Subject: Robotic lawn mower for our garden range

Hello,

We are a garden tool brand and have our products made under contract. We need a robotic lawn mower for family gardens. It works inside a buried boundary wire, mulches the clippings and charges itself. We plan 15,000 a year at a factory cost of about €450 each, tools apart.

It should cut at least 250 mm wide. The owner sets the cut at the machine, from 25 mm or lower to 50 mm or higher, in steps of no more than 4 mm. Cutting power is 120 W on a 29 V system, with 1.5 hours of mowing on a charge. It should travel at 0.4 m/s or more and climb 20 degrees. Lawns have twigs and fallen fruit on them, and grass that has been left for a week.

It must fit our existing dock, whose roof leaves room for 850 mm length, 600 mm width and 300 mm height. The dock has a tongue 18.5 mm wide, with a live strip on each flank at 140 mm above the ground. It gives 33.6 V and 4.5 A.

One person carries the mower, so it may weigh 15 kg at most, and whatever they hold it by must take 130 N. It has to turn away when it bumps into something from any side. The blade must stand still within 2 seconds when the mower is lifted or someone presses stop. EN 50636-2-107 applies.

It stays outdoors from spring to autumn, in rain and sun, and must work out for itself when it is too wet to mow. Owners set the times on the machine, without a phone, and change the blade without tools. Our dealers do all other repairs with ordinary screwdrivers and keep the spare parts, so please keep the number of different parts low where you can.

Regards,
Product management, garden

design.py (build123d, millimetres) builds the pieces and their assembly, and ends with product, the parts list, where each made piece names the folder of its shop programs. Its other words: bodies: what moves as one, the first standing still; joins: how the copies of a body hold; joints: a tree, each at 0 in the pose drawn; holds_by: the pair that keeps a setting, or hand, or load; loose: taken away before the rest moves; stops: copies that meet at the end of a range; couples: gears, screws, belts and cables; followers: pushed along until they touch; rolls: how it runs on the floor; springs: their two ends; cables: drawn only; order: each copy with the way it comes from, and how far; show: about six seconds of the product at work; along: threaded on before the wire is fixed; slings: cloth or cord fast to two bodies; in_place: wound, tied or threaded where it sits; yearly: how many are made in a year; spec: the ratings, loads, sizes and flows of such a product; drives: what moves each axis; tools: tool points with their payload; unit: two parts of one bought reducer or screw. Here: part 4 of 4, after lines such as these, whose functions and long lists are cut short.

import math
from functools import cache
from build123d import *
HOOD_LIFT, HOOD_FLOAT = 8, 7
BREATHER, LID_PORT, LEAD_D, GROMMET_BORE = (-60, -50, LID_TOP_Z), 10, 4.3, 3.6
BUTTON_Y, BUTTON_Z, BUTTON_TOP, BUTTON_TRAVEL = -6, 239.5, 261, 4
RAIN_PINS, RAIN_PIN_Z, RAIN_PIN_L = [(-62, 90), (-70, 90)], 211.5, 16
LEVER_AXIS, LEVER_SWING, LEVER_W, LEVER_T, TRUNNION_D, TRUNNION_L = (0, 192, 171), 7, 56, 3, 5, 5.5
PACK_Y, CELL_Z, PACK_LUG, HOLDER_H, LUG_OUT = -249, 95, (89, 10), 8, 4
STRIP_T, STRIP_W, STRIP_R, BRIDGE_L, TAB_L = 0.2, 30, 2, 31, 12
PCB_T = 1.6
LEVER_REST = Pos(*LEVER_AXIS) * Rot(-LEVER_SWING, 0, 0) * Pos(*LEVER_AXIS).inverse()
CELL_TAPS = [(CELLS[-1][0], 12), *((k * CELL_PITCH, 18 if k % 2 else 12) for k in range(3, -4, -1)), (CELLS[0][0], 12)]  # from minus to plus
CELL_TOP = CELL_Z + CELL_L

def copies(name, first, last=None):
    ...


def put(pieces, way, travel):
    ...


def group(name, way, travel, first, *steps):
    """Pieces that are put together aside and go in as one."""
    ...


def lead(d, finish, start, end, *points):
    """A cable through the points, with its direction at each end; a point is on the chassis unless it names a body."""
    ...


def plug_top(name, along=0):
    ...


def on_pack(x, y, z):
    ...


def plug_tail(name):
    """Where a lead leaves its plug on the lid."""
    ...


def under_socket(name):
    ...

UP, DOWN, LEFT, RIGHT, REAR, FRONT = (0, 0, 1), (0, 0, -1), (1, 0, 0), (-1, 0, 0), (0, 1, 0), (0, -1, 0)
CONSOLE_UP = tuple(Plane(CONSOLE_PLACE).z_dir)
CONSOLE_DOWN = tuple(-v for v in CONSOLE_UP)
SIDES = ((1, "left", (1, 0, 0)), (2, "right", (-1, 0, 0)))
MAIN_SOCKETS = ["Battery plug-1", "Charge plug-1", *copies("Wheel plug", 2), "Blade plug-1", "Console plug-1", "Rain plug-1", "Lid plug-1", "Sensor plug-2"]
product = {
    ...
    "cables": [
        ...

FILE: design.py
        # rain lead: a core from each electrode's receptacle to its plug; inside, from the socket on
        *(lead(1.6, "blue rubber", DOWN, RIGHT, (*p, RAIN_PIN_Z - 5), (p[0] + 3, 95 - 2 * s, 200), (-44, 100 - 2 * s, 200), (-28, 106 - s, 198), (-29, 113, 195 + s), plug_tail("rain")) for s, p in zip((1, -1), RAIN_PINS)),
        lead(LEAD_D, "blue rubber", DOWN, DOWN, *under_socket("rain"), (-54, 124, 135), (-40, 136, 112), (-26, 118, 120), (-24, 84, 168), (-19, 54, 192), plug_top("rain")),
        # cell taps to the battery board
        *(lead(1.2, "yellow rubber", FRONT, REAR, *(on_pack(x, *p) for p in ((STRIP_W / 2, CELL_Z - 0.8), (21, CELL_Z - 0.7), (25, CELL_Z + 4), (25, CELL_TOP), (y, CELL_TOP + LUG_OUT + PCB_T + 0.6))))
          for x, y in CELL_TAPS[1::2]),
        *(lead(d, f"{colour} rubber", UP, UP, on_pack(*p, CELL_TOP + STRIP_T), on_pack(*p, CELL_TOP + LUG_OUT))
          for (d, colour), p in zip([(2.4, "black"), *[(1.2, "yellow")] * 3, (2.4, "red")], CELL_TAPS[::2])),
    ],
    "order": [
        {"put": ["Tub-1"]},
        put("Cam drum-1", UP, 100),
        *group("mowing unit", UP, 160, "Motor cup-1", put("Motor seal-1", UP, 120), put(["Blade motor-1", "Blade rotor-1"], UP, 150), put(copies("Motor screw", 4), DOWN, 30)),
        # the bearing centres the gearbox's shaft before the gearbox's screws are tightened
        *(step for k, side, way in SIDES for step in (
            *group(f"{side} drive", way, 130, f"Drive flange-{k}", put(f"Flange seal-{k}", (-way[0], 0, 0), 15), put([f"Wheel bearing outer-{k}", f"Wheel bearing inner-{k}"], (-way[0], 0, 0), 55),
                   put([f"{n}-{k}" for n in ("Gearbox", "Gearbox output", "Wheel motor", "Wheel rotor")], (-way[0], 0, 0), 100), put(f"Shaft seal-{k}", way, 50), put(copies("Gearbox screw", 4 * k - 3, 4 * k), way, 70)),
            put(copies("Flange screw", 4 * k - 3, 4 * k), way, 70))),
        put("Idler-1", UP, 70), put("Idler washer-1", UP, 50), put("Idler screw-1", UP, 60), put("Detent spring-1", UP, 40), put("Detent ball-1", UP, 25),
        *group("knob shaft", UP, 80, "Knob shaft-1", put("Pinion-1", DOWN, 40), put("Shaft clip-1", RIGHT, 25), put("Knob shaft seal-1", UP, 50)),
        *group("battery", UP, 110, "Cell holder-1", put(copies("Cell", 16), UP, 70), put("Cell holder-2", UP, 30),
               put(["Cell bridge-2", "Cell bridge-4", "Cell bridge-6", *copies("Cell tab", 2)], UP, 15), put([f"Cell bridge-{k}" for k in (1, 3, 5, 7)], DOWN, 15), put("Battery board-1", UP, 15)),
        put(copies("Battery screw", 2), UP, 40),
        *group("sensor board", UP, 80, "Sensor board-1", put("Sensor plug-1", UP, 15)), put(copies("Sensor board screw", 2), UP, 80),
        *group("main board", UP, 60, "Main board-1", put(MAIN_SOCKETS, UP, 25)), put(copies("Main board screw", 4), UP, 50),
        put("Main seal-1", UP, 110),
        *group("lid", UP, 130, "Lid-1", put("Breather-1", UP, 15), put(copies("Lid socket", 3), DOWN, 70), put(copies("Socket nut", 3), UP, 15),
               *(step for k in range(1, 5) for step in group(f"Hall board {k}", DOWN, 70, f"Hall board-{k}", put(f"Hall plug-{k}", DOWN, 15))), put(copies("Hall board screw", 8), DOWN, 70)),
        put(copies("Lid screw", 10), UP, 70),
        # the closed chassis is turned over for these three steps: the lid holds the mowing unit
        *group("gaiter", DOWN, 70, "Gaiter-1", put("Gaiter ring-1", UP, 15)), put("Blade shield-1", DOWN, 40), put(copies("Shield screw", 4), DOWN, 30),
        *group("contacts", UP, 60, "Contact carrier-1", put(copies("Charging contact", 2), DOWN, 40), put(copies("Contact screw", 2), DOWN, 45)), put(copies("Carrier screw", 2), UP, 40), put("Lead plug-1", UP, 15),
        *group("grip lever", UP, 40, "Grip lever-1", put("Lever magnet-1", tuple(Plane(LEVER_REST).z_dir), 10)), put("Grip spring-1", UP, 15), put("Handle-1", UP, 50), put(copies("Handle screw", 4), UP, 50),
        *(step for k in range(1, 5) for step in group(f"post {k}", UP, 110, f"Post slider-{k}", put(f"Bump spring-{k}", UP, 20), put(f"Post bellows-{k}", UP, 50), put(f"Post head-{k}", UP, 25))),
        put(copies("Lift spring", 4), DOWN, 130), put(copies("Post washer", 4), DOWN, 130), put(copies("Post screw", 4), DOWN, 140), put(copies("Post cap", 4), UP, 30), put(copies("Cap screw", 8), UP, 30),
        *(step for k, side, _ in SIDES for step in (
            put([f"Caster bearing outer-{2 * k - 1}", f"Caster bearing inner-{2 * k - 1}"], DOWN, 20), put([f"Caster bearing outer-{2 * k}", f"Caster bearing inner-{2 * k}"], UP, 20),
            *group(f"{side} caster", DOWN, 90, f"Caster fork-{k}", put(f"Caster spindle-{k}", DOWN, 130), put(f"Caster wheel-{k}", DOWN, 60), put(f"Caster axle-{k}", RIGHT, 50), put(f"Axle clip-{k}", UP, 20)))),
        put(copies("Spindle clip", 2), FRONT, 25),
        # the tyre is moulded onto its wheel, not pushed on
        *(step for k, side, way in SIDES for step in (*group(f"{side} wheel", way, 50, f"Drive wheel-{k}", put(f"Tyre-{k}", way, 50)), put(f"Wheel washer-{k}", way, 30), put(f"Wheel screw-{k}", way, 45), put(f"Wheel disc-{k}", way, 30))),
        put("Lead plug-3", UP, 15),
        *group("deck", UP, 70, "Deck-1", put(copies("Rain electrode", 2) + copies("Deck magnet", 2), UP, 25), put(copies("Rain receptacle", 2), DOWN, 20), put("Button spring-1", UP, 30), put("Stop button-1", UP, 40),
               *group("magnet holder", DOWN, 20, "Magnet holder-1", put("Button magnet-1", UP, 10)), put("Button screw-1", DOWN, 25)),
        put(copies("Deck screw", 4), UP, 40),
        *group("hood", UP, 220, "Hood-1", put(copies("Hood magnet", 2), UP, 45), put("Top panel-1", UP, 30), put(copies("Panel screw", 6), DOWN, 30),
               put("Nose bezel-1", FRONT, 70), put(copies("Bezel screw", 2), DOWN, 70), put("Front skirt-1", DOWN, 70), put(copies("Skirt screw", 8), DOWN, 100)),
        put(copies("Hood screw", 4), UP, 55), put("Rear skirt-1", DOWN, 90), put(copies("Skirt screw", 9, 12), DOWN, 120),
        *group("knob", UP, 30, "Height knob-1", put("Knob cap-1", UP, 10)),
        put("Lead plug-2", UP, 40),
        *group("console", UP, 40, "Console top-1", put("Console fascia-1", CONSOLE_UP, 10), put("Display window-1", CONSOLE_UP, 10), put(["Direction pad-1", *copies("Key", 3)], CONSOLE_DOWN, 20),
               *group("console board", CONSOLE_DOWN, 25, "Console board-1", put("Display-1", CONSOLE_UP, 15)),
               *group("console base", CONSOLE_DOWN, 20, "Console base-1", put([*copies("Console magnet", 2), "Console tape-1"], CONSOLE_UP, 20), put("Grommet-1", CONSOLE_DOWN, 15),
                      {"put": ["Cable tie-1"], "in_place": "tied"}), put(copies("Console screw", 6), CONSOLE_DOWN, 25)),
        *group("blade carrier", DOWN, 65, "Blade carrier-1", put("Blade hub-1", UP, 15)), put("Blade-1", DOWN, 60), *group("hand nut", DOWN, 55, "Hand nut-1", put("Lock nut-1", UP, 15)),
    ],
    "show": [
        {"move": {"height knob": 135}, "seconds": 1.2},
        {"move": {"roll": 500, "blade": 2160}, "seconds": 2, "steady": True},
        {"move": {"hood bump": HOOD_FLOAT}, "seconds": 0.3},
        {"move": {"hood bump": 0, "roll": 250, "left swivel": 180, "right swivel": 180, "blade": 3240}, "seconds": 1.4},
        {"move": {"stop button": BUTTON_TRAVEL, "blade": 3420}, "seconds": 0.4},
        {"move": {"stop button": 0, "hood lift": HOOD_LIFT, "grip lever": LEVER_SWING, "height knob": -135}, "seconds": 1},
    ],
    "spec": {"size": [540, 730, 270], "grams": 13000, "volts": 29, "watts": 120, "run_hours": 1.5, "loads": [{"on": "Handle-1", "newtons": 130, "way": UP, "at": [0, 245, 180]}]},
}
